A beekeeper with a hundred or so hives needs a motor-driven honey extractor: a floor-standing centrifuge that throws the honey out of uncapped combs. One person loads it, starts it and uncaps the next load while it runs. Both faces of every comb must therefore be emptied without anyone touching the combs in between, and thick honey has to come out too. Afterwards the frames must lift straight out.

It works all day for a few weeks a year, is rinsed with cold and warm water, and touches food. Nobody may be able to reach turning parts. It stands on a concrete floor, where M10 anchors are allowed. Sooner or later somebody will run it with one frame missing.

It is a middle-priced machine, so cost matters, but not above a long life. The maker is a stainless-steel fabricator who will build 300 a year. That number does not pay for large press tools, and skilled welders are scarce.

| Need | Target or limit |
|---|---|
| Load | 12 frames, each up to 3 kg and 40 mm thick |
| Frames to fit | 390 x 240 mm; Langstroth, top bar 483 mm, depth 232 mm |
| Pull on every comb | at least 12 g |
| Edge over which frames are lifted | at most 1,200 mm above the floor |
| Doorway to pass, leads unplugged | 1,200 mm wide |
| Buckets under two outlets | 270 mm and 310 mm high |
| Honey held with outlets shut, clear of moving parts | at least 30 litres |
| Empty mass | at most 140 kg |
| Force to open it for loading | at most 25 N, one hand |
| Supply | 230 V single-phase, 10 A |
| Electrics | IP54 |
| Unbalance to survive | one full frame missing |

**Design reasoning**

**Twelve combs, two faces each**

I start with the pull. A four-pole motor at 1,400 rpm behind a 7.5:1 gearbox gives 187 rpm, or 19.5 rad/s. Then 12 g needs every comb at least 12 × 9.81 / 382 = 0.31 m from the axis.

Combs on fixed spokes would need no turning, but the pull then runs along the comb, and thick honey has to creep out of its cells sideways. Combs facing the wall empty well, but only on one face, and the keeper would have to turn them. So I choose baskets that swing over by themselves when the rotor reverses.

Twelve single baskets, each 277 mm long, would need their inner faces 138.5 / tan 15° = 517 mm from the axis. That puts the comb corners at 577 mm. With running clearance and a rim, the drum grows to about 1,230 mm and misses the doorway. Six double cassettes fit a 1,050 mm drum.

Each pocket is 260 mm long and 45 mm wide. The frame stands on one lug, with 490 mm of headroom for the 483 mm top bar. The pivots lie 432 mm out and the swing is 70° each way. Since 432 × cos 70° = 148 mm and the pocket's middle is 149 mm from the pivot, the combs end up square to the radius. The innermost comb face is then 353 mm from the axis and sees 13.7 g.

The inner comb would throw its honey onto the outer one, so a zigzag sheet stands between the pockets. Its troughs lead the honey out through slots in the cassette's end plate.

**Making the cassettes turn over**

A linkage or chain could swing them positively, but it would put many joints into the honey. I use inertia instead. Every run starts with a fixed 2 rad/s² up to 30 rpm. The inner ends lag, and centrifugal force carries each cassette over until it lies against an upright. I estimate 11 kg m² with the cassettes radial, so the start begins with 22 Nm of the 24 Nm rated at the output. Swung out, they raise it to about 16 kg m², so the end of this ramp can ask for 32 Nm for a moment. Whether the drive gives that is to be tested. First the short-time ratings of motor, gearbox and inverter must be compared with it; if they fall short, the ramp must ease off as the cassettes swing out.

When the rotor stops, a ring of six soft springs draws the inner ends together again. At 0.041 N/mm each pulls 1.8 N at rest (43.5 mm stretch) and 13 N at full swing (322 mm). I would like 2 N or more at rest, but a stiffer spring loads its hooks harder at full swing.

At top speed two frames and about 4 kg of basket press outward with 10 × 382 × 0.406 = 1,550 N. By levers, 149/232 of that, or 1,000 N, lands on one upright. Taken as a single force in the middle of a 530 mm bar with free ends, it gives 169 MPa in 20 mm rod. The rod's own pull of 250 N, spread along it, adds about 21 MPa, and the yield is 210 MPa. A 16 mm rod would see 330 MPa from the cassette alone. In truth five frames share the 1,000 N, which brings the 20 mm rod down to 83 + 21 = 104 MPa, half the yield.

A missing frame leaves 430 to 500 N turning round, depending on the pocket. Even if all 500 N acted at mid-height, the 30 mm shaft would see only 31 MPa. The machine is another matter: loaded, it weighs about 1,530 N, and at a friction of 0.3 it grips the floor with 460 N. It could walk, so the feet take M10 anchors and it must not run without them.

**Heights, from the bucket upward**

The lower gate's flange ends 304 mm above the floor, which clears the 270 mm bucket. The second gate ends at 352 mm. The drum floor is a cone that is high in the middle and drops 80 mm to the wall, so honey runs to the gates. It holds 44 litres below its top, and the rotor's lower hub is 18 mm higher still. The lower gate's sill stands 4 mm above the floor's edge, so about 0.16 litre stays behind for the rinse. The rim ends up at 1,045 mm.

**Drive above, bearing below**

A motor under the drum would leave the top open, but whatever passes the shaft seal would drip into it. I put the gear motor on a bridge across the top. The keeper loads in front of the bridge and turns the rotor by hand to bring up the next cassette.

The rotor stands in a stainless self-aligning ball bearing under a shaft seal. The bearing's socket is open below, so whatever gets past seal and bearing falls out below the drum. On top, a slotted bell drops over the shaft's nose and cross pin, and a short lined bush centres it. Bearing and bush both allow some lean, which a welded drum needs. With the lid open and the lock's leads unplugged, two nuts free the bridge, and it lifts off with the drive so that the rotor can come out.

**Keeping hands out**

The front lid and rear cover are clear 5 mm acrylic. A spring-held lock keeps the lid shut. The motor's run commands return through the lock's contact, and the release solenoid is fed through the inverter's stop relay. The motor therefore gets no run command unlocked, and the lid is freed only after braking. But the relay doesn't sense the rotor: if the mains return while it coasts, the lid could be freed. A standstill sensor or a timed release must be added, and single faults in this circuit worked out. Without power the lid stays locked, and two screws release its tongue.

A latching stop button on top of the controller's case lies in the same run circuit. The stop key doesn't latch, and the mains switch takes the brake away with the power; after the button the inverter still brakes.

Fingers in an open 50 mm upper gate could reach the rotor, which turns just above it. Each gate's flange therefore keeps three 4 mm bars across its bore, cut from the same plate, with openings 9.5 mm wide. From there it is 106 mm to the nearest upright, and ISO 13857 asks for 80 mm behind slots of up to 10 mm. The bars take 27% of the bore.

The controller stands on the bridge between a bracket and a stay. Its case has no vents; the inverter's heat leaves through a heat sink behind it.

**What the shop can make**

Nearly everything is stainless 304, cut flat by laser and folded or rolled, or turned from bar. All cut edges are deburred, also on the hoop, where the trim covers only the lower one. That adds shop time. The drum wall is 0.8 mm sheet with two rolled beads. Plain 1.5 mm sheet would add 14 kg, most of my mass reserve. The floor is spun from 1 mm sheet over one mandrel, which needs no press tool. Its cone starts only 5 mm outside the socket's weld, because flat sheet there would bend under the rotor. Cassettes are bent rod and wire, mostly resistance-welded in jigs, which spares the welders. Legs are bolted on.

The aluminium pedestal under the gearbox is investment-cast, then faced and drilled; the controller's cover is milled from plate. I buy the gear motor, inverter, lock, stop button, bearing, seals, friction hinges, connectors and fasteners.

**Order of assembly**

1. Weld wall, floor, socket, braces, rim and spouts, and test for leaks.
2. Fit hoop, trim and legs.
3. Build the rotor, hang in the cassettes and hook on the springs.
4. Press bearing and seal into the socket, lower the rotor in, and fit the lock.
5. Build up the bridge with lids, drive and controller, and lower it until the coupling engages.
6. Fit the gates, plug in the leads, and test earth, lock, stop button and both directions.

**Check against the brief**

- Load and frames: met, with twelve pockets of 260 x 45 mm and 490 mm headroom. Frames 300 mm deep do not go in.
- Pull: met, 13.7 g at the innermost comb face.
- Lifting edge: met, 1,045 mm.
- Doorway: met, 1,074 mm across the lids.
- Buckets: met, 304 and 352 mm clear.
- Honey held: met, 44 litres.
- Mass: estimated at 120 kg, to be weighed.
- Opening force: met by calculation. 5 Nm of lid weight and 4 Nm of hinge friction over 495 mm make 18 N. Below about 40° the lid sinks gently.
- Supply: met. With 70% efficiency and a power factor of 0.6 assumed, the 0.55 kW motor draws 550 / (0.7 × 0.6 × 230) = 5.7 A behind its 10 A fuse.
- IP54: to be tested.
- Missing frame: shaft and uprights hold by the sums above; the anchored machine is to be tested.
- Frames lifting straight out: not met as it stands, and to be tested. I expect the weak springs to leave a full cassette up to 10° off radial. Its inner end is then 279 × sin 10° = 48 mm aside, and the arm above blocks a frame. Stiffer springs load their hooks harder, so I ask the buyer: may the keeper first push the cassette straight?
- Reach to turning parts: not yet met. The spouts' bars hold by the sums above, but the rear cover is screwed only along the bridge. Its back edge can be prised up by some centimetres without the lock noticing. The lid is held only by its hinges and the lock. That leaves about 800 mm of free edge on either side, where 5 mm acrylic can be prised up too. Two things must be worked out: fixings for the cover's back edge, undone before the bridge lifts off, and a stiffer edge or more locks for the lid, within the 25 N for opening. From below, a finger can reach the shaft's end, 70 mm up the socket's 45 mm bore; that needs a guard which still drains. The lock needs its standstill sensor or timed release. A guarding test must then decide on the reach, and a run with thick honey must show whether it and the wax still pass the bars.
- Food and rinsing: not shown. Acrylic, acetal bushes and gate seals need food-grade certificates, and the machine a rinsing test.
- Long life: not shown; the fatigue of the spring hooks must be worked out.
- Cost: not costed; that must follow before release.

One more weak spot is my own choice. The bridge is an open channel, and the gear motor may rock on it near the motor's 23 Hz; its natural frequency must be worked out, and a plate must close the channel if the two lie close. The first run-up must then confirm it.

**Still open to fingers**

The model that follows has no remedy yet for the free edges of lid and rear cover, the socket's open end or the lock's missing standstill signal, and they hold up its release. The crooked cassettes wait for the buyer's answer.

design.py (build123d, millimetres) builds the pieces and their assembly, and ends with product, the parts list, where each made piece names the folder of its shop programs. Its other words: bodies: what moves as one, the first standing still; joins: how the copies of a body hold; joints: a tree, each at 0 in the pose drawn; after: joints that move first; holds_by: the pair that keeps a setting, or hand, or load; stops: copies that meet at the end of a range; springs: their two ends; cables: drawn only; order: each copy with the way it comes from, and how far; show: about six seconds of the product at work; stands: false if it is held, hung or bolted down; mounted: what a wall, door or bench holds; comes_out: pulls right out; slack: loose by nature, but captive; carries: the load of its use; yearly: how many are made in a year; spec: the ratings, loads, sizes and flows of such a product. Part 1 of 3:

FILE: design.py
"""Self-reversing honey extractor for 12 frames, with worm gear motor and controller."""
from math import asin, atan2, cos, degrees, hypot, radians, sin, sqrt, tan

from build123d import *


UP = (Align.CENTER, Align.CENTER, Align.MIN)
DOWN = (Align.CENTER, Align.CENTER, Align.MAX)
CLEAR = {3: 3.4, 4: 4.5, 6: 6.6, 8: 9, 10: 11}  # clearance holes
PITCH = {3: 0.5, 4: 0.7, 6: 1, 8: 1.25}
PLATE_T, PLATE_BEND = 3, 4  # plate of all brackets, and its inside bend radius


def point(d):
    """Height of a 118 degree drill point."""
    return d / 2 / tan(radians(59))


# Drum
DRUM_R, DRUM_H, DRUM_Z, WALL_T = 525, 780, 265, 0.8
OUT_R, TOP_Z = DRUM_R + WALL_T, DRUM_Z + DRUM_H
BEAD_ZS, BEAD_W, BEAD_H = (492, 792), 20, 4
RIM_W, RIM_H, TUBE_T, TUBE_CORNER = 10, 25, 1.5, 2
RIM_R, RIM_Z = OUT_R + RIM_W, TOP_Z - RIM_H / 2
HOOP_R, HOOP_H, TRIM_T, TRIM_H = OUT_R + 0.3, 43, 1.5, 9
SEAM_ANGLE = 120  # seams of wall, rim and hoop lie at the back
FLOOR_T, FLOOR_Z, FLOOR_RISE, FLOOR_FLAT_R, FLOOR_SKIRT, FLOOR_BEND = 1, 388, 80, 43, 9, 3  # the cone carries the rotor, so it starts close to the socket's seam

# Legs and brace
LEG_ANGLES = (-30, 90, 210)
LEG_W, LEG_B, LEG_MITRE, LEG_SHOULDER_Z, LEG_BOLT_Z = 30, 50, 45, 989, 285
LEG_GAP, SPACER_D, SPACER_HOLE = 2, 12, 12.2  # spacers keep the legs off the beads, and the bolts from crushing legs and rim
LEG_IN_R, SPACER_L, RIM_SPACER_L = HOOP_R + PLATE_T + LEG_GAP, LEG_GAP + LEG_W - TUBE_T, RIM_W - TUBE_T
LEG_R = LEG_IN_R + LEG_W / 2
LEG_L = LEG_SHOULDER_Z + LEG_W / 2 * tan(radians(LEG_MITRE)) - PLATE_T
CAP_RUN = (LEG_IN_R + LEG_W - RIM_R) / cos(radians(LEG_MITRE))
CAP_Z = LEG_SHOULDER_Z + CAP_RUN * sin(radians(LEG_MITRE))
FOOT_L, FOOT_B, FOOT_HOLE_X, FOOT_CORNER = 66, 54, 35, 16
BRACE_ROOT, BRACE_END_H, BRACE_END_X, BRACE_OFFSET, BRACE_TAB = (302, 362), 23, 500, 18, 14
BRACE_TAB_R = sqrt(DRUM_R**2 - BRACE_TAB**2) - PLATE_T / 2
BRACE_SKEW = degrees(atan2(BRACE_OFFSET, BRACE_TAB_R))

# Floor bearing: a self-aligning 2205-2RS, in which the rotor can lean by 1.5 degrees, under a shaft seal 30 x 52 x 7. The socket is open below, so nothing stays in it
SOCKET_Z, SOCKET_H, SOCKET_D, SOCKET_BORE, SOCKET_SEAT_L = 300, 100, 65, 45, 27
SOCKET_FLANGE_D, SOCKET_FLANGE_T, SOCKET_REBATE_D = 80, 2.5, 76  # the floor lies flush in this thin flange's rebate, and is welded to it there
BEARING_BORE, BEARING_D, BEARING_W, RACE_D, SHAFT_SEAL_W = 25, 52, 18, 32, 7
SOCKET_TOP, SOCKET_SEAT_D = SOCKET_Z + SOCKET_H, BEARING_D - 0.02  # an unbalance turns with the shaft, so the outer ring is the tight one
BEARING_Z = SOCKET_TOP - SOCKET_SEAT_L

# Gates
GATES = ((0, 337), (-33, 385))  # turn from the front, height
SPOUT_BORE, SPOUT_D, SPOUT_R, SPOUT_L, COLLAR_D, COLLAR_Z, COLLAR_W = 50, 54, 521, 78, 59, 36, 4
GATE_D, EAR_X, EAR_D, FLANGE_T, GATE_BLEND = 66, 36, 18, 5, 4
HANDLE_X, HANDLE_W, HANDLE_Y, GATE_SLOT_W, WAVE_GAP = 85, 18, 2, 7, 0.9  # the wave washer lets the blade rise as far as the seal stands out
SEAL_BORE, SEAL_CORD, GROOVE_D, GROOVE_W, GROOVE_H = 54, 2.5, 57.3, 3.3, 2.1  # O-ring 53 x 2.5, stretched on so that it stays
GATE_R, SPOUT_HOLE = SPOUT_R + SPOUT_L + FLANGE_T, SPOUT_D + 0.1
GRILLE_BAR, GRILLE_PITCH = 4, 13.5  # three bars leave openings of 9.5, too narrow for a hand to reach the rotor

# Bridge, hinged lid in front and screwed cover behind
LID_R, LID_T, LID_GAP, LID_HOLE = 537, 5, 2, 5  # the holes leave the acrylic room to expand
LID_LIP = 14  # the lid's front stands out this much further, for the fingers
BRIDGE_W, BRIDGE_H, BRIDGE_FLANGE_X, RELIEF, BRIDGE_STUD_X = 110, 30, 485, 3, 515
PAD_T, PAD_X, PAD_W = LID_T - PLATE_T, 503, 100
DECK_Z = TOP_Z + LID_T
HINGE_XS, HINGE_L, HINGE_LEAF, HINGE_T, KNUCKLE_D, KNUCKLE_L = (-420, -130, 130, 420), 45, 18, 1.5, 6, 16
HINGE_PITCH, HINGE_HOLE_Y = 28, 12
HINGE_Y, HINGE_Z = (BRIDGE_W + LID_GAP) / 2, DECK_Z + KNUCKLE_D / 2
HINGE_SCREW_XS = [x + s * HINGE_PITCH / 2 for x in HINGE_XS for s in (-1, 1)]
REAR_SCREWS = [(316 * (i - 1.5), 68) for i in range(4)]
LEDGE_W, LEDGE_T, LEDGE_L, WASHER_T = 16, 6, 22, 0.8
GROMMET_AT, GROMMET_HOLE = (398, 11), 22  # the lock's plug passes this hole when the bridge is lifted off

# Lid lock, inside the rim's front: a spring holds its bolt in the lid's tongue until the rotor stands
LOCK, LOCK_Z, LOCK_PLATE, LOCK_SCREWS = (120, 20, 30), 1021, (70, 30), [(-22, -7), (22, -7)]
BOLT_D, BOLT_L, BOLT_Y, BOLT_TIP, BOLT_STROKE, LOCK_SLOT, LOCK_SINK = 6, 30, 5, -8, 12, (6, 22), 3
TONGUE_W, TONGUE_L, TONGUE_FOOT, TONGUE_PITCH = 16, 28, (44, 4), 28
LOCK_PLATE_R = sqrt(DRUM_R**2 - (LOCK_PLATE[0] / 2) ** 2)
LOCK_R = LOCK_PLATE_R - PLATE_T - LOCK[1] / 2
TONGUE_SCREWS = [(s * TONGUE_PITCH / 2, -LOCK_R) for s in (-1, 1)]
CONDUIT_D, CONDUIT_BORE, CONDUIT_Z, CONDUIT_FROM, CONDUIT_ARC = 10, 7, 1014, -80, 74
CONDUIT_R = DRUM_R - CONDUIT_D / 2

# Drive. The gearbox faces are those of size 040: 73 apart, hollow shaft 18 x 78, key 6, spigots 60, four M6 x 10 on 75.
GEAR_L, GEAR_H, GEAR_FRONT, GEAR_BACK, GEAR_FEET_OUT, WORM_Y, WHEEL_D, WHEEL_W = 108, 73, 50, 72, 5, 40, 62, 20
SPIGOT_D, SPIGOT_H, GEAR_PCD, GEAR_FACE_D, SLEEVE_D, GEAR_BORE, GEAR_THREAD_L = 60, 2.5, 75, 87, 30, 18, 10
PEDESTAL_H, PEDESTAL_BASE, PEDESTAL_T, PEDESTAL_D, PEDESTAL_BORE, PEDESTAL_BOLTS, RIB_T = 68, 86, 8, 58, 46, 64, 5
GEAR_Z, SPIGOT_RECESS, SLEEVE_L = DECK_Z + PEDESTAL_H, SPIGOT_H + 0.5, GEAR_H + 2 * SPIGOT_H
SLEEVE_Z, MOTOR_Z, MOTOR_D, MOTOR_L = GEAR_Z - SPIGOT_H, GEAR_Z + GEAR_H / 2, 158, 260
BOX_REACH, BOX_W, BOX_FROM = 105, 80, 80  # terminal box behind the motor
CAP_D, CAP_H, CAP_T, CAP_WALL = 56, 31, 4, 2.5
# Coupling: the rotor's nose can tilt by a degree in a short bush (ISO 3547, 20 x 23 x 10), and its pin in the bell's slot; the bush's steel back stays tight in frost
BELL_Z, BELL_D, BELL_H, BELL_BORE, BELL_BORE_L, BELL_DRILL, BELL_DRILL_L, SHANK_D = 1011, 39, 45, 23, 30, 21, 33, 25
SLOT_W, SLOT_H, LEAD_IN, NOSE_BUSH_BORE, NOSE_BUSH_D, NOSE_BUSH_L = 8.4, 18, 3, 20.08, BELL_BORE + 0.06, 10
DRIVE_SHOULDER, DRIVE_SEAT_D = SLEEVE_Z - BELL_Z, GEAR_BORE - 0.02
KEY_W, KEY_L, KEY_Z, KEY_DEPTH, DRIVE_L = 6, 40, DRIVE_SHOULDER + 28, 3.5, DRIVE_SHOULDER + SLEEVE_L - 2
END_WASHER_D, END_WASHER_T, END_THREAD_L = 28, 5, 16

# Rotor, sized for twelve 3 kg frames at 187 rpm
SHAFT_D, JOURNAL_D, JOURNAL_L, NOSE_D, NOSE_L, PIN_D, PIN_L, PIN_Z = 30, BEARING_BORE - 0.02, BEARING_W + 3, 19.9, 33, 8, 40, 1021
SHAFT_Z = BEARING_Z + BEARING_W - JOURNAL_L
SHAFT_L = BELL_Z + BELL_BORE_L - SHAFT_Z
CASSETTES, PIVOT_R, SWING = 6, 432, 70
HUB_D, HUB_H, HUB_PLAY, ARM_T, ARM_ROOT, ROD_D, UPRIGHT_D = 55, 38, 0.1, 5, 32, 12, 20
LUG_W, LUG_T, LUG_IN, LUG_HOLE = 30, 12, 20, 14
PIVOT_D, PIVOT_L, PIVOT_THREAD_L = 10, 20, 13  # ISO 7379 shoulder screw
BUSH_BORE, BUSH_D, BUSH_FLANGE_D, BUSH_FLANGE = PIVOT_D + 0.2, LUG_HOLE + 0.1, 17, 3  # a narrow flange keeps the friction low
LOWER_Z, SPINE_D, SPINE_L, SPINE_THREAD_L, END_PLAY = 435, 20, 522, 16, 2
SPINE_Z = LOWER_Z + LUG_T / 2 + BUSH_FLANGE
UPPER_Z = SPINE_Z + SPINE_L + END_PLAY + BUSH_FLANGE + LUG_T / 2

# Cassettes: two pockets each for frames standing on a lug, up to Langstroth (top bar 483, depth 232) and 390 x 240
POCKET_L, POCKET_H, POCKET_W, HEADROOM, SHEET_T, BASKET_Z = 260, 452, 45, 490, 1, 449
WIRE_D, WIRES, WIRE_PITCH, WIRE_X, FLOOR_WIRE_L = 3, 9, 28, -44, 250
FRAME_D, FRAME_BEND, FRAMES, FRAME_PITCH, SLIDE_LIP = 8, 12, 5, 110, 22
ZIGZAG, DIVIDER_BEND, DIVIDER_OVER, DRAIN_SLOT = 4.5, 1.5, 3, (86, 14)  # the divider's crests carry the inner grids; honey leaves along its troughs
FRAME_ZS = [POCKET_H - i * FRAME_PITCH for i in reversed(range(FRAMES))]
DRAIN_ZS = [z + FRAME_PITCH / 2 for z in FRAME_ZS[:-1]]
INNER_Y = WIRE_BEND = ZIGZAG + (SHEET_T + WIRE_D) / 2
WIRE_Y = INNER_Y + POCKET_W + WIRE_D
FRAME_Y = WIRE_Y + (WIRE_D + FRAME_D) / 2
SLIDE_X = -SPINE_D / 2 - FRAME_D
FRAME_L, DIVIDER_L, NOTCH_D = SHEET_T + POCKET_L + FRAME_D, POCKET_L + FRAME_D / 2, FRAME_D + 0.2
POST_X, POST_Z = SLIDE_X + FRAME_D / 2 - FRAME_L, POCKET_H + FRAME_D / 2
POST_D, POST_R, NECK_D, NECK_W = 12, PIVOT_R + POST_X, 8, 4
SPRING_D, SPRING_WIRE, SPRING_COILS, SPRING_FREE, SPRING_L = 18.5, 1.1, 60, 93.5, POST_R - POST_D
SPRING_Z = BASKET_Z + 2 * WIRE_D + HEADROOM + SPRING_D / 2
NECK_Z = SPRING_Z - BASKET_Z - POST_Z
POST_L = NECK_Z + 8
# The uprights stand on the rings, where a cassette's side meets them at full swing.
RING_R = (PIVOT_R * sin(radians(SWING)) + FRAME_Y + (FRAME_D + UPRIGHT_D) / 2) / cos(radians(SWING - 90 + 180 / CASSETTES))
LUG_OUT = sqrt((RING_R - ROD_D / 2) ** 2 - (LUG_W / 2) ** 2) - PIVOT_R
UPRIGHT_L = UPPER_Z - LOWER_Z - ROD_D

# Controller; its own frame has x to the right, y up the face and z out of it
CONTROL_AT, CONTROL_TILT = (398, -17, 1226), 20
COVER_AF, COVER_T, COVER_CORNER, FACE_AF, FACE_CORNER, RECESS, OVERLAY_T = 204, 8, 6, 178, 10, 2, 0.5
CASE_AF, CASE_H, CASE_T, CASE_GAP, PILLAR_R, PILLAR_D, PILLAR_THREAD_L = 200, 92, 1.5, 0.4, 108, 8, 13
CASE_BACK, PILLAR_L = -COVER_T - CASE_H, CASE_H - CASE_T
GASKET_T, GASKET_GAP, GASKET_AF = 3, 2, 172  # the pillars set the squeeze
WINDOW, SCREEN, DISPLAY_Y, KEY_D, KEY_TOP, LAMP_D, LENS_HOLE = (90, 66), (76, 52), 10, 13, -0.5, 3, 3.1
DISPLAY, DISPLAY_EARS, KEY_HOLE, KEY_WALL = (98, 74), (110, 40), KEY_D - 0.5, 1.5  # the overlay is stuck on the display's rim
KEYS = [(-33, -43), (-11, -43), (11, -43), (33, -43), (0, -66)]
LAMPS = [(-30, 52), (0, 52), (30, 52)]
BOARD, BOARD_Y, BOARD_T, STANDOFF_H = (116, 138), -8, 1.6, 10
BOARD_HOLES = [(-22, -62), (22, -62), (-50, 53), (50, 53)]
INVERTER_HEADER, SENSOR_HEADER, DISPLAY_HEADER_X, DISPLAY_LIFT = (36, 36), (44, -60), -41, 5
BOARD_Z = -COVER_T - STANDOFF_H
INVERTER, INVERTER_Y, INVERTER_HOLES, EARTH_AT = (110, 100, 55), 12, (100, 64), (76, 0)
TAG_T, TAG_REACH, TAG_H, NUT_4_H = 0.8, 9, 8, 5  # ring terminals of the earth wires
SINK_W, SINK_L, SINK_T, FIN_H, FIN_T, FIN_PITCH, FINS = 112, 140, 5, 22, 2, 10, 9  # the inverter's heat sink lies outside the closed case
# Openings in the case's sides: direction of the side, shift along it, depth behind the face
MOTOR_PORT, SENSOR_PORT, INLET_PORT, SWITCH_PORT = (210, 0, -38), (330, -36, -38), (330, 8, -31), (30, -26, -20)
MOTOR_SOCKET_D, SENSOR_SOCKET_D, INLET_CUT, SWITCH_CUT = 27, 16, (27.2, 31.2), (19.2, 12.9)
INLET_PINS, INLET_DEPTH, INLET_TAB_L = [(7, -1), (-7, -1), (0, -5)], 24, 20  # live, neutral, earth
MOTOR_PLUG_L, SENSOR_PLUG_L, BOOT_L, SOCKET_NECK = 62, 36, 38, (22, 6)
STOP_PORT, STOP_D, STOP_DEPTH, STOP_HEAD_D, STOP_HEADER = (90, 24, -32), 22, 26, 40, (-24, 44)  # the stop button, on top of the case
CASE_FLAT = CASE_AF / 2 - 2 * CASE_T  # from the middle of the back to where its bends start
CASE_ROOT_W = 2 * CASE_FLAT * tan(radians(30))
CASE_SIDE_W = 2 * (CASE_AF / 2 - CASE_T) * tan(radians(30)) - CASE_GAP
BRACKET_W, BRACKET_TOE, BRACKET_RISER, BRACKET_SEAT, BRACKET_BOLTS, BRACKET_BOLT_Y, CASE_BOLT_Z = 98, -37, -7.5, 48, 64, -27, -78
# A forked stay slopes up from the bridge behind the bracket and carries heat sink and inverter; its slots take up the errors of the bends
STAY_W, STAY_TOE, STAY_BOLT_Y, STAY_EAR, STAY_PLAY, STAY_CORNER = 118, 5, 16, 10, 2, 3
STAY_FLANGE, STAY_FLANGE_L = 20, 195  # its edges are folded back, for stiffness
STAY_FORK, STAY_ARCH = ((FINS - 1) * FIN_PITCH + FIN_T + 3, SINK_L + 6), (32, 16)  # openings for the fins and over the grommet
CASE_OPENINGS = [(MOTOR_PORT, MOTOR_SOCKET_D + 0.4), (SENSOR_PORT, SENSOR_SOCKET_D + 0.4), (INLET_PORT, INLET_CUT), (SWITCH_PORT, SWITCH_CUT), (STOP_PORT, STOP_D + 0.4),
                 *[((270, s * BRACKET_BOLTS / 2, CASE_BOLT_Z), CLEAR[6]) for s in (-1, 1)]]
DUST_CAP_AT = (292, -12, 1090)
CONTROL = Pos(CONTROL_AT) * Rot(90 - CONTROL_TILT, 0, 0)
SEAT_Y = -CASE_AF / 2 - PLATE_T / 2
SEAT_FROM = (CONTROL_AT[1] + SEAT_Y * sin(radians(CONTROL_TILT)) - BRACKET_RISER) / cos(radians(CONTROL_TILT))


def radial(angle, r, z):
    """A frame whose z points outward from the drum's axis."""
    return Rot(0, 0, angle) * Pos(r, 0, z) * Rot(0, 90, 0)


def gate(angle, z):
    """A frame on a gate flange's face: x to the right, y up, z outward."""
    return Rot(0, 0, angle) * Pos(0, -GATE_R, z) * Rot(90, 0, 0)


def port(side, shift, z):
    """A frame on the outside of one of the case's sides, z outward."""
    return Rot(0, 0, side) * Pos(CASE_AF / 2, shift, z) * Rot(90, 90, 0)


def bent(corners, radius, w, h=None):
    """Rod of diameter w, or strip w thick and h high, bent in the xy plane along a centre line."""
    with BuildPart() as p:
        with BuildLine() as path:
            FilletPolyline(corners, radius=radius)
        with BuildSketch(Plane(corners[0], x_dir=(0, 0, 1), z_dir=Vector(corners[1]) - Vector(corners[0]))):
            Rectangle(h, w) if h else Circle(w / 2)
        sweep(path=path.line)
    return p.part


def drilled(thread, length, depth):
    """Half section of a blind tapped hole, as (r, depth) from its mouth to the drill's point."""
    core = round(thread - PITCH[thread], 1)
    return [(thread / 2 + 0.4, 0), (thread / 2, 0.4), (thread / 2, length), (core / 2, length), (core / 2, depth), (0, depth + point(core))]


# ---------------------------------------------------------------- drum and stand

def make_drum_wall(beads=BEAD_ZS):
    with BuildPart() as p:
        with BuildSketch(Plane.XZ):
            with BuildLine():
                for r in (DRUM_R, OUT_R):
                    start = 0
                    for z in (z - DRUM_Z for z in beads):
                        Line((r, start), (r, z - BEAD_W / 2))
                        start = z + BEAD_W / 2
                        ThreePointArc((r, z - BEAD_W / 2), (r + BEAD_H, z), (r, start))
                    Line((r, start), (r, DRUM_H))
                for z in (0, DRUM_H):
                    Line((DRUM_R, z), (OUT_R, z))
            make_face()
        revolve(axis=Axis.Z)
        with Locations([radial(a - 90, DRUM_R, z - DRUM_Z) for a, z in GATES]):
            Cylinder(SPOUT_HOLE / 2, 10, mode=Mode.SUBTRACT)
        with Locations([radial(a, DRUM_R, z - DRUM_Z) for a in LEG_ANGLES for z in (LEG_BOLT_Z, RIM_Z)]):
            Cylinder(CLEAR[8] / 2, 10, mode=Mode.SUBTRACT)
    return p.part


def floor_profile():
    """The floor's hollow side, as it lies on the spinning mandrel."""
    r = DRUM_R - FLOOR_T
    with BuildLine() as line:
        FilletPolyline((SOCKET_REBATE_D / 2 + 0.2, 0), (FLOOR_FLAT_R, 0), (r, FLOOR_RISE), (r, FLOOR_RISE + FLOOR_SKIRT), radius=FLOOR_BEND)
    return line.wire()


def make_floor():
    profile = floor_profile()
    with BuildPart() as p:
        with BuildSketch(Plane.XZ):
            with BuildLine():
                add(profile)
                offset(amount=FLOOR_T, side=Side.RIGHT)
            make_face()
        revolve(axis=Axis.Z)
    return p.part


def make_rim():
    with BuildPart() as p:
        with BuildSketch(Plane.XZ), Locations((RIM_R - RIM_W / 2, 0)):
            RectangleRounded(RIM_W, RIM_H, TUBE_CORNER)
            RectangleRounded(RIM_W - 2 * TUBE_T, RIM_H - 2 * TUBE_T, TUBE_CORNER - TUBE_T, mode=Mode.SUBTRACT)
        revolve(axis=Axis.Z)
        with Locations([radial(a, RIM_R, 0) for a in LEG_ANGLES]):
            Hole(CLEAR[8] / 2, 2 * RIM_W)
            Hole(SPACER_HOLE / 2, RIM_W / 2)
    return p.part


def make_rim_spacer():
    return make_washer(SPACER_D - 2 * TUBE_T, SPACER_D, RIM_SPACER_L)


def make_hoop():
    with BuildPart() as p:
        with BuildSketch():
            Circle(HOOP_R + PLATE_T)
            Circle(HOOP_R, mode=Mode.SUBTRACT)
        extrude(amount=HOOP_H)
        with Locations([radial(a, HOOP_R, LEG_BOLT_Z - DRUM_Z) for a in LEG_ANGLES]):
            Cylinder(CLEAR[8] / 2, 10, mode=Mode.SUBTRACT)
    return p.part


def make_edge_trim():
    grip = HOOP_R + PLATE_T - DRUM_R
    with BuildPart() as p:
        with BuildSketch(Plane.XZ):
            with Locations((DRUM_R + grip / 2, TRIM_H / 2 - TRIM_T)):
                RectangleRounded(grip + 2 * TRIM_T, TRIM_H, 1)
            with Locations((DRUM_R + grip / 2, TRIM_H / 2)):
                Rectangle(grip - 0.2, TRIM_H, mode=Mode.SUBTRACT)
        revolve(axis=Axis.Z)
    return p.part

def make_leg():
    with BuildPart() as p:
        with BuildSketch():
            RectangleRounded(LEG_W, LEG_B, TUBE_CORNER)
            RectangleRounded(LEG_W - 2 * TUBE_T, LEG_B - 2 * TUBE_T, TUBE_CORNER - TUBE_T, mode=Mode.SUBTRACT)
        extrude(amount=LEG_L + LEG_W)
        split(bisect_by=Plane(Pos(0, 0, LEG_L) * Rot(0, LEG_MITRE, 0)), keep=Keep.BOTTOM)
        with Locations(radial(0, 0, LEG_BOLT_Z - PLATE_T)):
            Hole(CLEAR[8] / 2)
            Cylinder(SPACER_HOLE / 2, LEG_W, align=DOWN, mode=Mode.SUBTRACT)
    return p.part


def make_leg_spacer():
    return make_washer(SPACER_D - 2 * TUBE_T, SPACER_D, SPACER_L)


def cap_corners():
    """Centre line of a leg's cap: down the rim, then along the mitre."""
    s, c, t = sin(radians(LEG_MITRE)), cos(radians(LEG_MITRE)), PLATE_T / 2
    return [(t, TOP_Z - 1 - CAP_Z), (t, t * (1 - s) / c), (CAP_RUN * c + t * s, t * c - CAP_RUN * s)]


def make_leg_cap():
    strip = bent(cap_corners(), PLATE_BEND + PLATE_T / 2, PLATE_T, LEG_B)
    with BuildPart() as p:
        add(strip)
        with Locations(Pos(0, RIM_Z - CAP_Z) * Rot(0, 90, 0)):
            Hole(CLEAR[8] / 2)
    return p.part

def make_foot():
    with BuildPart() as p:
        with BuildSketch() as s:
            with Locations(((FOOT_L - LEG_W) / 2, 0)):
                Rectangle(FOOT_L, FOOT_B)
            fillet(s.vertices().group_by(Axis.X)[-1], FOOT_CORNER)
            fillet(s.vertices().group_by(Axis.X)[0], TUBE_CORNER)
            with Locations((FOOT_HOLE_X, 0)):
                Circle(CLEAR[10] / 2, mode=Mode.SUBTRACT)  # for an M10 anchor
        extrude(amount=PLATE_T)
    return p.part


def brace_corners():
    """Centre line of a brace arm in plan: from the socket to the wall, then along the wall."""
    turn = Rot(0, 0, BRACE_SKEW)
    return [(SOCKET_D / 2, 0), *[tuple((turn * Pos(BRACE_TAB_R, y)).position)[:2] for y in (-BRACE_OFFSET, BRACE_TAB)]]


def brace_outline(end):
    low, high, h = *(z - LEG_BOLT_Z for z in BRACE_ROOT), BRACE_END_H / 2
    return [(SOCKET_D / 2, low), (BRACE_END_X, -h), (end, -h), (end, h), (BRACE_END_X, h), (SOCKET_D / 2, high)]


def make_brace_arm():
    strip = bent(brace_corners(), PLATE_BEND + PLATE_T / 2, PLATE_T, 200)
    with BuildPart() as p:
        add(strip)
        with BuildSketch(Plane.XZ):
            Polygon(*brace_outline(RIM_R), align=None)
        extrude(amount=50, both=True, mode=Mode.INTERSECT)
        with Locations(radial(BRACE_SKEW, BRACE_TAB_R, 0)):
            Cylinder(CLEAR[8] / 2, 10, mode=Mode.SUBTRACT)
    return p.part


def make_bearing_socket():
    with BuildPart() as p:
        Cylinder(SOCKET_D / 2, SOCKET_H, align=UP)
        chamfer(p.edges().sort_by(Axis.Z)[-1], 2)
        with Locations((0, 0, FLOOR_Z - SOCKET_FLANGE_T - SOCKET_Z)):
            Cylinder(SOCKET_REBATE_D / 2, SOCKET_FLANGE_T, align=UP)
            Cylinder(SOCKET_FLANGE_D / 2, SOCKET_FLANGE_T - FLOOR_T, align=UP)
        Hole(SOCKET_BORE / 2)
        with Locations((0, 0, SOCKET_H)):
            CounterSinkHole(SOCKET_SEAT_D / 2, SOCKET_SEAT_D / 2 + 0.5, SOCKET_SEAT_L, 60)
    return p.part


def make_shaft_seal():
    r, lip, w = BEARING_D / 2, SHAFT_D / 2 - 0.2, SHAFT_SEAL_W
    with BuildPart() as p:
        with BuildSketch(Plane.XZ):
            Polygon((r, 0), (r, -w), (r - 2, -w), (r - 2, -2), (lip + 3, -2), (lip + 2, 1 - w), (lip, 2 - w), (lip + 1, -2), (lip, 0), align=None)
        revolve(axis=Axis.Z)
    return p.part


# ---------------------------------------------------------------- gates

def make_spout():
    with BuildPart() as p:
        Cylinder(SPOUT_D / 2, SPOUT_L, align=UP)
        with Locations((0, 0, COLLAR_Z)):
            Cylinder(COLLAR_D / 2, COLLAR_W, align=UP)
        Hole(SPOUT_BORE / 2)
    return p.part


def waist(sketch):
    """The corners where ears and handle meet a gate's disc."""
    return sketch.vertices().filter_by(lambda v: abs(hypot(v.X, v.Y) - GATE_D / 2) < 0.01)


def flange_outline():
    with BuildSketch() as s:
        Circle(GATE_D / 2)
        SlotCenterToCenter(2 * EAR_X, EAR_D)
        fillet(waist(s), GATE_BLEND)
        Circle(SPOUT_BORE / 2, mode=Mode.SUBTRACT)
        with GridLocations(GRILLE_PITCH, 0, 3, 1):
            Rectangle(GRILLE_BAR, SPOUT_BORE + 2)  # upright bars, so that the honey drains between them
    return s.sketch


def make_gate_flange():
    outline = flange_outline()
    with BuildPart() as p:
        extrude(outline, amount=-FLANGE_T)
        with BuildSketch():
            Circle((GROOVE_D + GROOVE_W) / 2)
            Circle((GROOVE_D - GROOVE_W) / 2, mode=Mode.SUBTRACT)
        extrude(amount=-GROOVE_H, mode=Mode.SUBTRACT)
        with Locations((-EAR_X, 0), (EAR_X, 0)):
            Hole(3)  # M6
    return p.part


def make_gate_blade():
    with BuildPart() as p:
        with BuildSketch() as s:
            Circle(GATE_D / 2)
            with Locations((-EAR_X / 2, 0)):
                SlotCenterToCenter(EAR_X, EAR_D)
            with Locations((HANDLE_X / 2, HANDLE_Y)):
                SlotOverall(HANDLE_X, HANDLE_W)
            fillet(waist(s).filter_by(lambda v: v.X < 0 or v.Y > 0), GATE_BLEND)
            with BuildLine(mode=Mode.PRIVATE) as swing:
                CenterArc((-EAR_X, 0), 2 * EAR_X, -degrees(atan2((GATE_SLOT_W - 6) / 2, 2 * EAR_X)), -12)
            SlotArc(swing.line.edge(), GATE_SLOT_W, mode=Mode.SUBTRACT)
            with Locations((-EAR_X, 0)):
                Circle(CLEAR[6] / 2, mode=Mode.SUBTRACT)
        extrude(amount=PLATE_T)
    return p.part


# ---------------------------------------------------------------- bridge, lids and drive

def make_bridge_pad():
    with BuildPart() as p:
        with BuildSketch() as s:
            Circle(RIM_R - TUBE_CORNER - PAD_T)
            with Locations((PAD_X, 0)):
                Rectangle(PAD_W, PAD_W, align=(Align.MIN, Align.CENTER), mode=Mode.INTERSECT)
            fillet(s.vertices().group_by(Axis.X)[0], 5)
            with Locations((BRIDGE_STUD_X, 0)):
                Circle(CLEAR[8] / 2, mode=Mode.SUBTRACT)
        extrude(amount=PAD_T)
    return p.part


def bridge_deck():
    """The bridge's flat top, with the reliefs at the ends of its flanges."""
    with BuildSketch() as s:
        Circle(LID_R)
        Rectangle(2 * LID_R, BRIDGE_W, mode=Mode.INTERSECT)
        with Locations((0, BRIDGE_W / 2), (0, -BRIDGE_W / 2)):
            Rectangle(2 * BRIDGE_FLANGE_X, 2 * (PLATE_T + PLATE_BEND), mode=Mode.SUBTRACT)
        with GridLocations(2 * BRIDGE_FLANGE_X + RELIEF, BRIDGE_W, 2, 2):
            SlotOverall(2 * (PLATE_T + PLATE_BEND + RELIEF), RELIEF, rotation=90, mode=Mode.SUBTRACT)
        Circle(PEDESTAL_BORE / 2, mode=Mode.SUBTRACT)
        with GridLocations(PEDESTAL_BOLTS, PEDESTAL_BOLTS, 2, 2):
            Circle(CLEAR[8] / 2, mode=Mode.SUBTRACT)
        with GridLocations(2 * BRIDGE_STUD_X, 0, 2, 1):
            Circle(CLEAR[8] / 2, mode=Mode.SUBTRACT)
        with Locations((CONTROL_AT[0], BRACKET_BOLT_Y), (CONTROL_AT[0], STAY_BOLT_Y)), GridLocations(BRACKET_BOLTS, 0, 2, 1):
            Circle(CLEAR[6] / 2, mode=Mode.SUBTRACT)
        with Locations(GROMMET_AT):
            Circle(GROMMET_HOLE / 2, mode=Mode.SUBTRACT)
    return s.sketch


def make_bridge():
    deck, y = bridge_deck(), (BRIDGE_W - PLATE_T) / 2
    flange = bent([(y - 2 * PLATE_BEND - PLATE_T, -PLATE_T / 2), (y, -PLATE_T / 2), (y, -BRIDGE_H)], PLATE_BEND + PLATE_T / 2, PLATE_T, 2 * BRIDGE_FLANGE_X)
    with BuildPart() as p:
        extrude(deck, amount=-PLATE_T)
        with Locations(Rot(0, 0, 90) * Rot(90, 0, 0), Rot(0, 0, -90) * Rot(90, 0, 0)):
            add(flange)
        with Locations([(x, HINGE_HOLE_Y - HINGE_Y) for x in HINGE_SCREW_XS]):
            Hole(CLEAR[4] / 2, PLATE_T)
    return p.part


def make_conduit():
    """Takes the lock's leads along the wall."""
    with BuildPart() as p:
        with BuildSketch(Plane.XZ), Locations((CONDUIT_R, 0)):
            Circle(CONDUIT_D / 2)
            Circle(CONDUIT_BORE / 2, mode=Mode.SUBTRACT)
        revolve(axis=Axis.Z, revolution_arc=CONDUIT_ARC)
    return p.part


def lock_plate_outline():
    with BuildSketch() as s:
        RectangleRounded(*LOCK_PLATE, 2)
    return s.sketch


def make_lock_plate():
    outline = lock_plate_outline()
    with BuildPart() as p:
        extrude(outline, amount=-PLATE_T)
        with Locations(LOCK_SCREWS):
            Hole(2)  # M4
    return p.part


def make_lid_lock():
    """On its plate: y up, z into the drum. The leads enter at -x."""
    length, depth, height = LOCK
    with BuildPart() as p:
        with BuildSketch():
            RectangleRounded(length, height, 3)
            with Locations((0, height / 2)):
                Rectangle(*LOCK_SLOT, align=(Align.CENTER, Align.MAX), mode=Mode.SUBTRACT)
        extrude(amount=depth)
        with Locations(Pos(-length / 2, CONDUIT_Z - LOCK_Z, depth / 2) * Rot(0, -90, 0)):
            Cylinder(5, 10, align=UP)  # cable gland
        with Locations(Pos(BOLT_TIP, BOLT_Y, depth / 2) * Rot(0, 90, 0)):
            Cylinder(BOLT_D / 2 + 0.05, BOLT_L + BOLT_STROKE, align=UP, mode=Mode.SUBTRACT)
        with Locations([(x, y, depth) for x, y in LOCK_SCREWS]):
            CounterBoreHole(CLEAR[4] / 2, 4.5, LOCK_SINK)
    return p.part


def make_lock_tongue():
    with BuildPart() as p:
        with BuildSketch():
            RectangleRounded(TONGUE_FOOT[0], TONGUE_W, 3)
            with GridLocations(TONGUE_PITCH, 0, 2, 1):
                Circle(2, mode=Mode.SUBTRACT)  # M4
        extrude(amount=-TONGUE_FOOT[1])
        with BuildSketch(Plane.YZ) as s:
            Rectangle(TONGUE_W, TONGUE_L, align=(Align.CENTER, Align.MAX))
            fillet(s.vertices().group_by(Axis.Y)[0], 4)
            with Locations((0, LOCK_Z + BOLT_Y - TOP_Z)):
                RectangleRounded(BOLT_D + 3, BOLT_D + 2, 2, mode=Mode.SUBTRACT)
        extrude(amount=PLATE_T / 2, both=True)
    return p.part


def make_ledge():
    with BuildPart() as p:
        Box(LEDGE_W, LEDGE_L, LEDGE_T, align=(Align.CENTER, Align.MIN, Align.MAX))
        with Locations((0, REAR_SCREWS[0][1] - BRIDGE_W / 2)):
            Hole(2)  # M4
    return p.part


def segment(side, lip=0):
    """The drum's top before (-1) or behind (1) the bridge."""
    with BuildSketch() as s:
        with Locations((0, side * lip)):
            Circle(LID_R)
        with Locations((0, side * ((BRIDGE_W + LID_R) / 2 + LID_GAP))):
            Rectangle(2 * LID_R, LID_R, mode=Mode.INTERSECT)
        fillet(s.vertices(), 5)
    return s.sketch


def make_lid():
    outline = segment(-1, LID_LIP)
    with BuildPart() as p:
        extrude(outline, amount=LID_T)
        with Locations([(x, -HINGE_Y - HINGE_HOLE_Y) for x in HINGE_SCREW_XS] + TONGUE_SCREWS):
            Hole(LID_HOLE / 2)
    return p.part


def make_rear_cover():
    outline = segment(1)
    with BuildPart() as p:
        extrude(outline, amount=LID_T)
        with Locations(REAR_SCREWS):
            Hole(LID_HOLE / 2)
    return p.part


def make_hinge_leaf(fixed):
    """One half of a friction hinge; the fixed half has the outer knuckles and the pin."""
    r, outer = KNUCKLE_D / 2, (HINGE_L - KNUCKLE_L) / 2 - 0.2
    with BuildPart() as p:
        with BuildSketch(Plane.XY.offset(-r)):
            with Locations((0, (HINGE_LEAF + r + 0.4) / 2)):
                RectangleRounded(HINGE_L, HINGE_LEAF - r - 0.4, 1)
            with Locations((0, HINGE_HOLE_Y)), GridLocations(HINGE_PITCH, 0, 2, 1):
                Circle(CLEAR[4] / 2, mode=Mode.SUBTRACT)
        extrude(amount=HINGE_T)
        for x, length in [(s * (HINGE_L - outer) / 2, outer) for s in (-1, 1)] if fixed else [(0, KNUCKLE_L)]:
            with BuildSketch(Plane.YZ.offset(x)):
                Circle(r)
                with Locations((r, HINGE_T / 2 - r)):
                    Rectangle(KNUCKLE_D, HINGE_T)
            extrude(amount=length / 2, both=True)
        Cylinder(1.5 if fixed else 1.55, HINGE_L, rotation=(0, 90, 0), mode=Mode.ADD if fixed else Mode.SUBTRACT)
    return p.part


def make_pedestal(stock=0):
    """With stock: the casting before it is faced and drilled."""
    with BuildPart() as p:
        with BuildSketch(Plane.XY.offset(-stock)):
            RectangleRounded(PEDESTAL_BASE, PEDESTAL_BASE, 8)
        extrude(amount=PEDESTAL_T + stock)
        with Locations((0, 0, PEDESTAL_H - PEDESTAL_T)):
            Cylinder(GEAR_FACE_D / 2, PEDESTAL_T + stock, align=UP)
        with BuildSketch() as ribbed:
            Circle(PEDESTAL_D / 2)
            with PolarLocations(0, 2, angular_range=180):
                Rectangle(PEDESTAL_BASE - 5, RIB_T)
            fillet(ribbed.vertices(), 2)
        extrude(amount=PEDESTAL_H)
        shoulders = p.faces().filter_by(Plane.XY).filter_by_position(Axis.Z, PEDESTAL_T, PEDESTAL_H - PEDESTAL_T)
        fillet([edge for face in shoulders for edge in face.inner_wires()[0].edges()], 1.5)
        Hole(PEDESTAL_BORE / 2)
        if not stock:
            with Locations((0, 0, PEDESTAL_H)):
                Hole(SPIGOT_D / 2, SPIGOT_RECESS)
                with PolarLocations(GEAR_PCD / 2, 4, 45):
                    Hole(CLEAR[6] / 2, PEDESTAL_T)
            with Locations((0, 0, PEDESTAL_T)), GridLocations(PEDESTAL_BOLTS, PEDESTAL_BOLTS, 2, 2):
                Hole(CLEAR[8] / 2, PEDESTAL_T)
    return p.part


def make_gearbox():
    foot, front, span = (24, 22), Plane.XZ.offset(GEAR_FRONT), GEAR_H + 2 * GEAR_FEET_OUT
    with BuildPart() as p:
        with BuildSketch(Plane.XY.offset(1)):
            with Locations((0, (GEAR_BACK - GEAR_FRONT + 8) / 2)):
                RectangleRounded(GEAR_L - 8, GEAR_BACK + GEAR_FRONT - 8, 8)
        extrude(amount=GEAR_H - 2)
        with Locations((0, 0, GEAR_H / 2)):
            Cylinder(GEAR_FACE_D / 2, GEAR_H)
            Cylinder(SPIGOT_D / 2 - 0.02, SLEEVE_L)
        with Locations((0, (GEAR_BACK - GEAR_FRONT) / 2, GEAR_H / 2)):
            with Locations([(0, 0, z) for z in range(-16, 17, 8)]):
                Box(GEAR_L - 4, GEAR_BACK + GEAR_FRONT - 4, 3)  # cooling ribs
            with Locations((0, 0, (foot[1] - span) / 2), (0, 0, (span - foot[1]) / 2)):
                with GridLocations(GEAR_L - foot[0], GEAR_BACK + GEAR_FRONT - 16, 2, 2):
                    Box(foot[0], 16, foot[1])
        with BuildSketch(front), Locations((0, GEAR_H / 2)):
            with GridLocations(GEAR_L - foot[0] - 4, span - 18, 2, 2):
                SlotOverall(12, 7, rotation=90)
            with Locations((0, 30), (-20, -23), (20, -23)):
                RectangleRounded(10, 5, 1)  # cored pockets
        extrude(amount=-10, mode=Mode.SUBTRACT)
        with BuildSketch(front), Locations((0, GEAR_H / 2 + 14)):
            Circle(8)  # oil plug
            RegularPolygon(3.5, 6, mode=Mode.SUBTRACT)
        extrude(amount=-8)
        with Locations(Pos(0, WORM_Y, GEAR_H / 2) * Rot(0, 90, 0)):
            Cylinder(28, GEAR_L)  # worm housing
        Hole(SLEEVE_D / 2 + 0.05)
        with Locations((0, 0, GEAR_H / 2)):
            Cylinder(WHEEL_D / 2 + 0.5, WHEEL_W + 0.1, mode=Mode.SUBTRACT)
        with Locations(Rot(180, 0, 0), Pos(0, 0, GEAR_H)), PolarLocations(GEAR_PCD / 2, 4, 45):
            Cylinder(3, GEAR_THREAD_L, align=DOWN, mode=Mode.SUBTRACT)
    return p.part


def make_output_sleeve():
    with BuildPart() as p:
        Cylinder(SLEEVE_D / 2, SLEEVE_L, align=UP)
        with Locations((0, 0, SLEEVE_L / 2)):
            Cylinder(WHEEL_D / 2, WHEEL_W)  # the worm wheel between its bearings
        with BuildSketch():
            Circle(GEAR_BORE / 2)
            with Locations((GEAR_BORE / 2, 0)):
                Rectangle(5.6, KEY_W)
        extrude(amount=SLEEVE_L, mode=Mode.SUBTRACT)
    return p.part


def make_motor():
    """Along z from the gearbox: bell, end shield, finned frame, fan cowl. The terminal box lies toward +y."""
    r, core, shield, cowl = MOTOR_D / 2, 67, 64, 187
    with BuildPart() as p:
        with BuildSketch(Plane.XZ):
            Polygon((0, 0), (32, 0), (36, 8), (52, 14), (52, 22), (58, 26), (72, 42), (74, shield), (core, shield), (core, cowl), (r, cowl),
                    (r, MOTOR_L - 30), (56, MOTOR_L - 3), (52, MOTOR_L), (0, MOTOR_L), align=None)
        revolve(axis=Axis.Z)
        with BuildSketch(Plane.XY.offset(shield)):
            with PolarLocations(core + 3, 36):
                Rectangle(12, 3)  # fins
            with Locations((-52, -52), (52, -52)):
                Rectangle(24, 22)  # pads for feet
        extrude(amount=cowl - shield - 3)
        with Locations((0, 0, shield - 22)), PolarLocations(72, 4):
            Cylinder(6.5, 34, align=UP)  # tie-bolt lugs
        with Locations((0, 0, 12)), PolarLocations(55, 4, 45):
            Cylinder(8, 22, align=UP)  # ears of the flange
            Cylinder(5, 6, align=DOWN)  # and their screws
        with Locations([(x, -64, z) for x in (-40, 40) for z in (98, 152)]):
            Box(12, 12, 13)  # bosses beside the pads
        with Locations([Pos(0, -core - 10, z) * Rot(90, 0, 0) for z in (88, 162, cowl - 5)]):
            Cylinder(6, 12, align=DOWN)
        with Locations([Pos(x, -63, z) * Rot(90, 0, 0) for x in (-57, 57) for z in (98, 152)]):
            Hole(3, 8)
        with Locations([radial(a, r - 1, cowl + 10) for a in (45, 135, 225, 315)]):
            Cylinder(3.5, 3.5, align=UP)  # cowl screws
        with Locations((0, 0, MOTOR_L)), GridLocations(12, 0, 6, 1):
            Box(7, 66, 6, mode=Mode.SUBTRACT)  # air inlet
        with Locations((0, BOX_REACH - 25, BOX_FROM)):
            Box(BOX_W, 50, BOX_W, align=UP)
        with Locations((0, BOX_REACH - 13, BOX_FROM)):
            Cylinder(10, 18, align=DOWN)  # cable gland
    return p.part


def make_shaft_cover():
    with BuildPart() as p:
        Cylinder(CAP_D / 2, CAP_H, align=UP)
        fillet(p.edges().sort_by(Axis.Z)[-1], 2)
        Cylinder(GEAR_FACE_D / 2, CAP_T, align=UP)
        Cylinder(CAP_D / 2 - CAP_WALL, CAP_H - CAP_WALL, align=UP, mode=Mode.SUBTRACT)
        Cylinder(SPIGOT_D / 2 + 0.1, SPIGOT_H, align=UP, mode=Mode.SUBTRACT)
        with PolarLocations(GEAR_PCD / 2, 4, 45):
            Hole(CLEAR[6] / 2)
    return p.part

def make_drive_shaft():
    with BuildPart() as p:
        with BuildSketch(Plane.XZ):
            Polygon((0, BELL_DRILL_L + point(BELL_DRILL)), (BELL_DRILL / 2, BELL_DRILL_L), (BELL_DRILL / 2, BELL_BORE_L), (BELL_BORE / 2, BELL_BORE_L),
                    (BELL_BORE / 2, LEAD_IN), (BELL_BORE / 2 + LEAD_IN, 0), (BELL_D / 2, 0), (BELL_D / 2, BELL_H),
                    (SHANK_D / 2, BELL_H + (BELL_D - SHANK_D) / 2), (SHANK_D / 2, DRIVE_SHOULDER), (DRIVE_SEAT_D / 2, DRIVE_SHOULDER),
                    (DRIVE_SEAT_D / 2, DRIVE_L - 1), (DRIVE_SEAT_D / 2 - 1, DRIVE_L),
                    *[(r, DRIVE_L - z) for r, z in drilled(8, END_THREAD_L, END_THREAD_L + 5)], align=None)
        revolve(axis=Axis.Z)
        with BuildSketch(Plane.XZ):
            Rectangle(SLOT_W, SLOT_H, align=(Align.CENTER, Align.MIN))
            Trapezoid(SLOT_W + 2 * LEAD_IN, LEAD_IN, 45, align=(Align.CENTER, Align.MIN))
        extrude(amount=BELL_D, both=True, mode=Mode.SUBTRACT)
        with BuildSketch(Plane.YZ.offset(GEAR_BORE / 2)), Locations((0, KEY_Z)):
            SlotOverall(KEY_L, KEY_W, rotation=90)
        extrude(amount=-KEY_DEPTH, mode=Mode.SUBTRACT)
    return p.part


def make_end_washer():
    return make_washer(CLEAR[8], END_WASHER_D, END_WASHER_T)


def make_key():
    with BuildPart() as p:
        with BuildSketch(Plane.YZ):
            SlotOverall(KEY_L, KEY_W, rotation=90)
        extrude(amount=KEY_W)
    return p.part


# ---------------------------------------------------------------- rotor and cassettes

def make_rotor_shaft():
    r, j, n = SHAFT_D / 2, JOURNAL_D / 2, NOSE_D / 2
    with BuildPart() as p:
        with BuildSketch(Plane.XZ):
            Polygon((0, 0), (j - 2, 0), (j, 2), (j, JOURNAL_L), (r - 1, JOURNAL_L), (r, JOURNAL_L + 2), (r, SHAFT_L - NOSE_L),
                    (n, SHAFT_L - NOSE_L), (n, SHAFT_L - LEAD_IN), (n - LEAD_IN, SHAFT_L), (0, SHAFT_L), align=None)
        revolve(axis=Axis.Z)
        with Locations(radial(90, 0, PIN_Z - SHAFT_Z)):
            Hole(PIN_D / 2)
    return p.part


def make_hub():
    with BuildPart() as p:
        Cylinder(HUB_D / 2, HUB_H)
        chamfer(p.edges().filter_by(GeomType.CIRCLE), 1)
        Hole((SHAFT_D + HUB_PLAY) / 2)
    return p.part

def make_rotor_arm():
    """Its straight edge faces the cassettes."""
    edge = LUG_T / 2
    with BuildPart() as p:
        with BuildSketch():
            Polygon((HUB_D / 2, edge - ARM_ROOT), (PIVOT_R - LUG_IN, -edge), (PIVOT_R - LUG_IN, edge), (HUB_D / 2, edge), align=None)
        extrude(amount=ARM_T / 2, both=True)
    return p.part


def make_pivot_lug():
    with BuildPart() as p:
        with Locations(((LUG_OUT - LUG_IN) / 2, 0)):
            Box(LUG_IN + LUG_OUT, LUG_W, LUG_T)
        Hole(LUG_HOLE / 2)
    return p.part


def make_rotor_ring():
    with BuildPart() as p:
        Torus(RING_R, ROD_D / 2)
    return p.part


def make_upright():
    return make_rod(UPRIGHT_D, UPRIGHT_L)


def make_pivot_bush():
    with BuildPart() as p:
        Cylinder(BUSH_D / 2, LUG_T, align=DOWN)
        chamfer(p.edges().sort_by(Axis.Z)[0], 0.5)
        Cylinder(BUSH_FLANGE_D / 2, BUSH_FLANGE, align=UP)
        Hole(BUSH_BORE / 2)
    return p.part


def make_tapped_rod(d, length, thread, thread_l):
    hole = drilled(thread, thread_l, thread_l + 4)
    with BuildPart() as p:
        with BuildSketch(Plane.XZ):
            Polygon((d / 2, 0), (d / 2, length), *[(r, length - z) for r, z in hole], *hole[::-1], align=None)
        revolve(axis=Axis.Z)
    return p.part


def make_spine():
    return make_tapped_rod(SPINE_D, SPINE_L, 8, SPINE_THREAD_L)


def frame_corners():
    """A closed frame whose ends meet in the middle of its outer side, where the spine's weld joins them."""
    return [(0, 0.1), (0, FRAME_Y), (-FRAME_L, FRAME_Y), (-FRAME_L, -FRAME_Y), (0, -FRAME_Y), (0, -0.1)]


def make_cassette_frame():
    return bent(frame_corners(), FRAME_BEND, FRAME_D)


def wire_corners():
    """Half of a W: down the outer grid, across a pocket's floor, up the inner grid."""
    return [(-WIRE_Y, POCKET_H + WIRE_D), (-WIRE_Y, WIRE_D / 2), (-INNER_Y, WIRE_D / 2), (-INNER_Y, POCKET_H)]


def make_grid_wire():
    half = bent(wire_corners(), WIRE_BEND, WIRE_D)
    with BuildPart() as p:
        add(half)
        mirror(about=Plane.YZ)
        with BuildSketch(Plane.XZ.offset(-POCKET_H)), Locations((INNER_Y, 0)):
            Circle(WIRE_D / 2)
        revolve(axis=Axis((0, POCKET_H, 0), (0, 0, 1)), revolution_arc=180)  # over the divider's top
    return p.part


def make_floor_wire():
    """A hairpin along a pocket's floor, so that a frame's lug can't drop through."""
    with BuildPart() as p:
        with BuildLine() as path:
            leg = Line((0, WIRE_BEND), (-FLOOR_WIRE_L, WIRE_BEND))
            turn = JernArc(leg @ 1, leg % 1, WIRE_BEND, 180)
            Line(turn @ 1, (0, -WIRE_BEND))
        with BuildSketch(Plane.YZ), Locations((WIRE_BEND, 0)):
            Circle(WIRE_D / 2)
        sweep(path=path.line)
    return p.part


def slide_corners():
    x, y = -SHEET_T / 2, FRAME_Y - (FRAME_D + SHEET_T) / 2
    return [(-SLIDE_LIP, -y), (x, -y), (x, y), (-SLIDE_LIP, y)]


def make_slide_plate():
    channel = bent(slide_corners(), FRAME_BEND - (FRAME_D + SHEET_T) / 2, SHEET_T, POCKET_H)
    with BuildPart() as p:
        add(channel)
        with BuildSketch(Plane.YZ), Locations([(0, z - WIRE_D - POCKET_H / 2) for z in DRAIN_ZS]):
            SlotOverall(*DRAIN_SLOT, rotation=90)
        extrude(amount=-SHEET_T, mode=Mode.SUBTRACT)
    return p.part


def divider_corners():
    """Its section, as (across, height): a crest to each side between two frames."""
    crests = [(s * ZIGZAG, z + s * FRAME_PITCH / 4) for z in DRAIN_ZS for s in (-1, 1)]
    lean = DIVIDER_OVER * ZIGZAG / (FRAME_PITCH / 4)
    return [(lean, FRAME_ZS[0] - DIVIDER_OVER), *crests, (-lean, POCKET_H + DIVIDER_OVER)]


def make_divider():
    sheet = bent(divider_corners(), DIVIDER_BEND + SHEET_T / 2, SHEET_T, DIVIDER_L)
    with BuildPart() as p:
        add(sheet)
        with Locations([Pos(0, z, -DIVIDER_L / 2) * Rot(0, 90, 0) for z in FRAME_ZS]):
            Hole(NOTCH_D / 2)  # the frames lie in these notches
    return p.part


def make_spring_post():
    with BuildPart() as p:
        Cylinder(POST_D / 2, POST_L, align=UP)
        chamfer(p.edges().sort_by(Axis.Z)[-1], 1)
        with BuildSketch(Plane.XZ), Locations((POST_D / 2, NECK_Z)):
            Rectangle(POST_D - NECK_D, NECK_W)  # the springs hook into this neck
        revolve(axis=Axis.Z, mode=Mode.SUBTRACT)
    return p.part


def make_return_spring():
    return make_washer(SPRING_D - 2 * SPRING_WIRE, SPRING_D, SPRING_L)


# ---------------------------------------------------------------- controller

def hexagon(across_flats, corner):
    with BuildSketch() as s:
        RegularPolygon(across_flats / 2, 6, major_radius=False)
        fillet(s.vertices(), corner)
    return s.sketch


def case_back():
    with BuildSketch() as s:
        RegularPolygon(CASE_FLAT, 6, major_radius=False)
        with Locations((0, INVERTER_Y)), GridLocations(*INVERTER_HOLES, 2, 2):
            Circle(CLEAR[4] / 2, mode=Mode.SUBTRACT)
        with Locations(EARTH_AT):
            Circle(CLEAR[4] / 2, mode=Mode.SUBTRACT)
    return s.sketch


def make_case():
    # The six corners are welded shut after folding; they are drawn with their gaps
    back, top = case_back(), -COVER_T - GASKET_GAP
    with BuildPart() as p:
        with BuildSketch(Plane.XY.offset(CASE_BACK)):
            add(back)
        extrude(amount=CASE_T)
        for side in range(30, 390, 60):
            with BuildSketch(Plane.XZ.rotated((0, 0, side))), Locations((CASE_FLAT, CASE_BACK + 2 * CASE_T)):
                Circle(2 * CASE_T)
                Circle(CASE_T, mode=Mode.SUBTRACT)
                Rectangle(5, 5, align=(Align.MIN, Align.MAX), mode=Mode.INTERSECT)
            extrude(amount=CASE_ROOT_W / 2, both=True)
            with BuildSketch(port(side, 0, 0)):
                Polygon((-CASE_ROOT_W / 2, CASE_BACK + 2 * CASE_T), (CASE_ROOT_W / 2, CASE_BACK + 2 * CASE_T), (CASE_SIDE_W / 2, CASE_BACK + 4 * CASE_T),
                        (CASE_SIDE_W / 2, top), (-CASE_SIDE_W / 2, top), (-CASE_SIDE_W / 2, CASE_BACK + 4 * CASE_T), align=None)
            extrude(amount=-CASE_T)
        with PolarLocations(PILLAR_R, 6):
            Hole(CLEAR[4] / 2)
        for where, size in CASE_OPENINGS:
            with BuildSketch(port(*where)):
                Rectangle(*size) if isinstance(size, tuple) else Circle(size / 2)
            extrude(amount=-CASE_T, mode=Mode.SUBTRACT)
    return p.part


def make_case_gasket():
    outside, inside = hexagon(COVER_AF - 1, COVER_CORNER), hexagon(GASKET_AF, COVER_CORNER)
    with BuildPart() as p:
        with BuildSketch():
            add(outside)
            add(inside, mode=Mode.SUBTRACT)
            with PolarLocations(PILLAR_R, 6):
                Circle(PILLAR_D / 2 + 0.25, mode=Mode.SUBTRACT)
        extrude(amount=GASKET_T)
    return p.part


def sink_section():
    with BuildSketch() as s:
        Rectangle(SINK_W, SINK_T, align=(Align.CENTER, Align.MIN))
        with GridLocations(FIN_PITCH, 0, FINS, 1):
            Rectangle(FIN_T, SINK_T + FIN_H, align=(Align.CENTER, Align.MIN))
    return s.sketch


def make_heat_sink():
    section = sink_section()
    with BuildPart() as p:
        extrude(section, amount=SINK_L / 2, both=True)
        with Locations(Rot(-90, 0, 0)), GridLocations(*INVERTER_HOLES, 2, 2):
            Hole(CLEAR[4] / 2)
    return p.part


def windowed(outline, size):
    with BuildSketch() as s:
        add(outline)
        with Locations((0, DISPLAY_Y)):
            RectangleRounded(*size, 2, mode=Mode.SUBTRACT)
    return s.sketch


def cover_outline():
    return windowed(hexagon(COVER_AF, COVER_CORNER), [size + 1 for size in DISPLAY])


def make_cover():
    plate, recess = cover_outline(), hexagon(FACE_AF, FACE_CORNER)
    with BuildPart() as p:
        extrude(plate, amount=-COVER_T)
        extrude(recess, amount=-RECESS, mode=Mode.SUBTRACT)
        with PolarLocations(PILLAR_R, 6):
            Hole(CLEAR[4] / 2)
        with Locations(LAMPS):
            Hole(LENS_HOLE / 2)
        with Locations(KEYS):
            Hole(KEY_HOLE / 2)
        with Locations(BOARD_HOLES):
            Hole(1.5)  # M3, under the overlay
        with Locations(EARTH_AT):
            Hole(2)  # M4 for the cover's earth wire
    return p.part
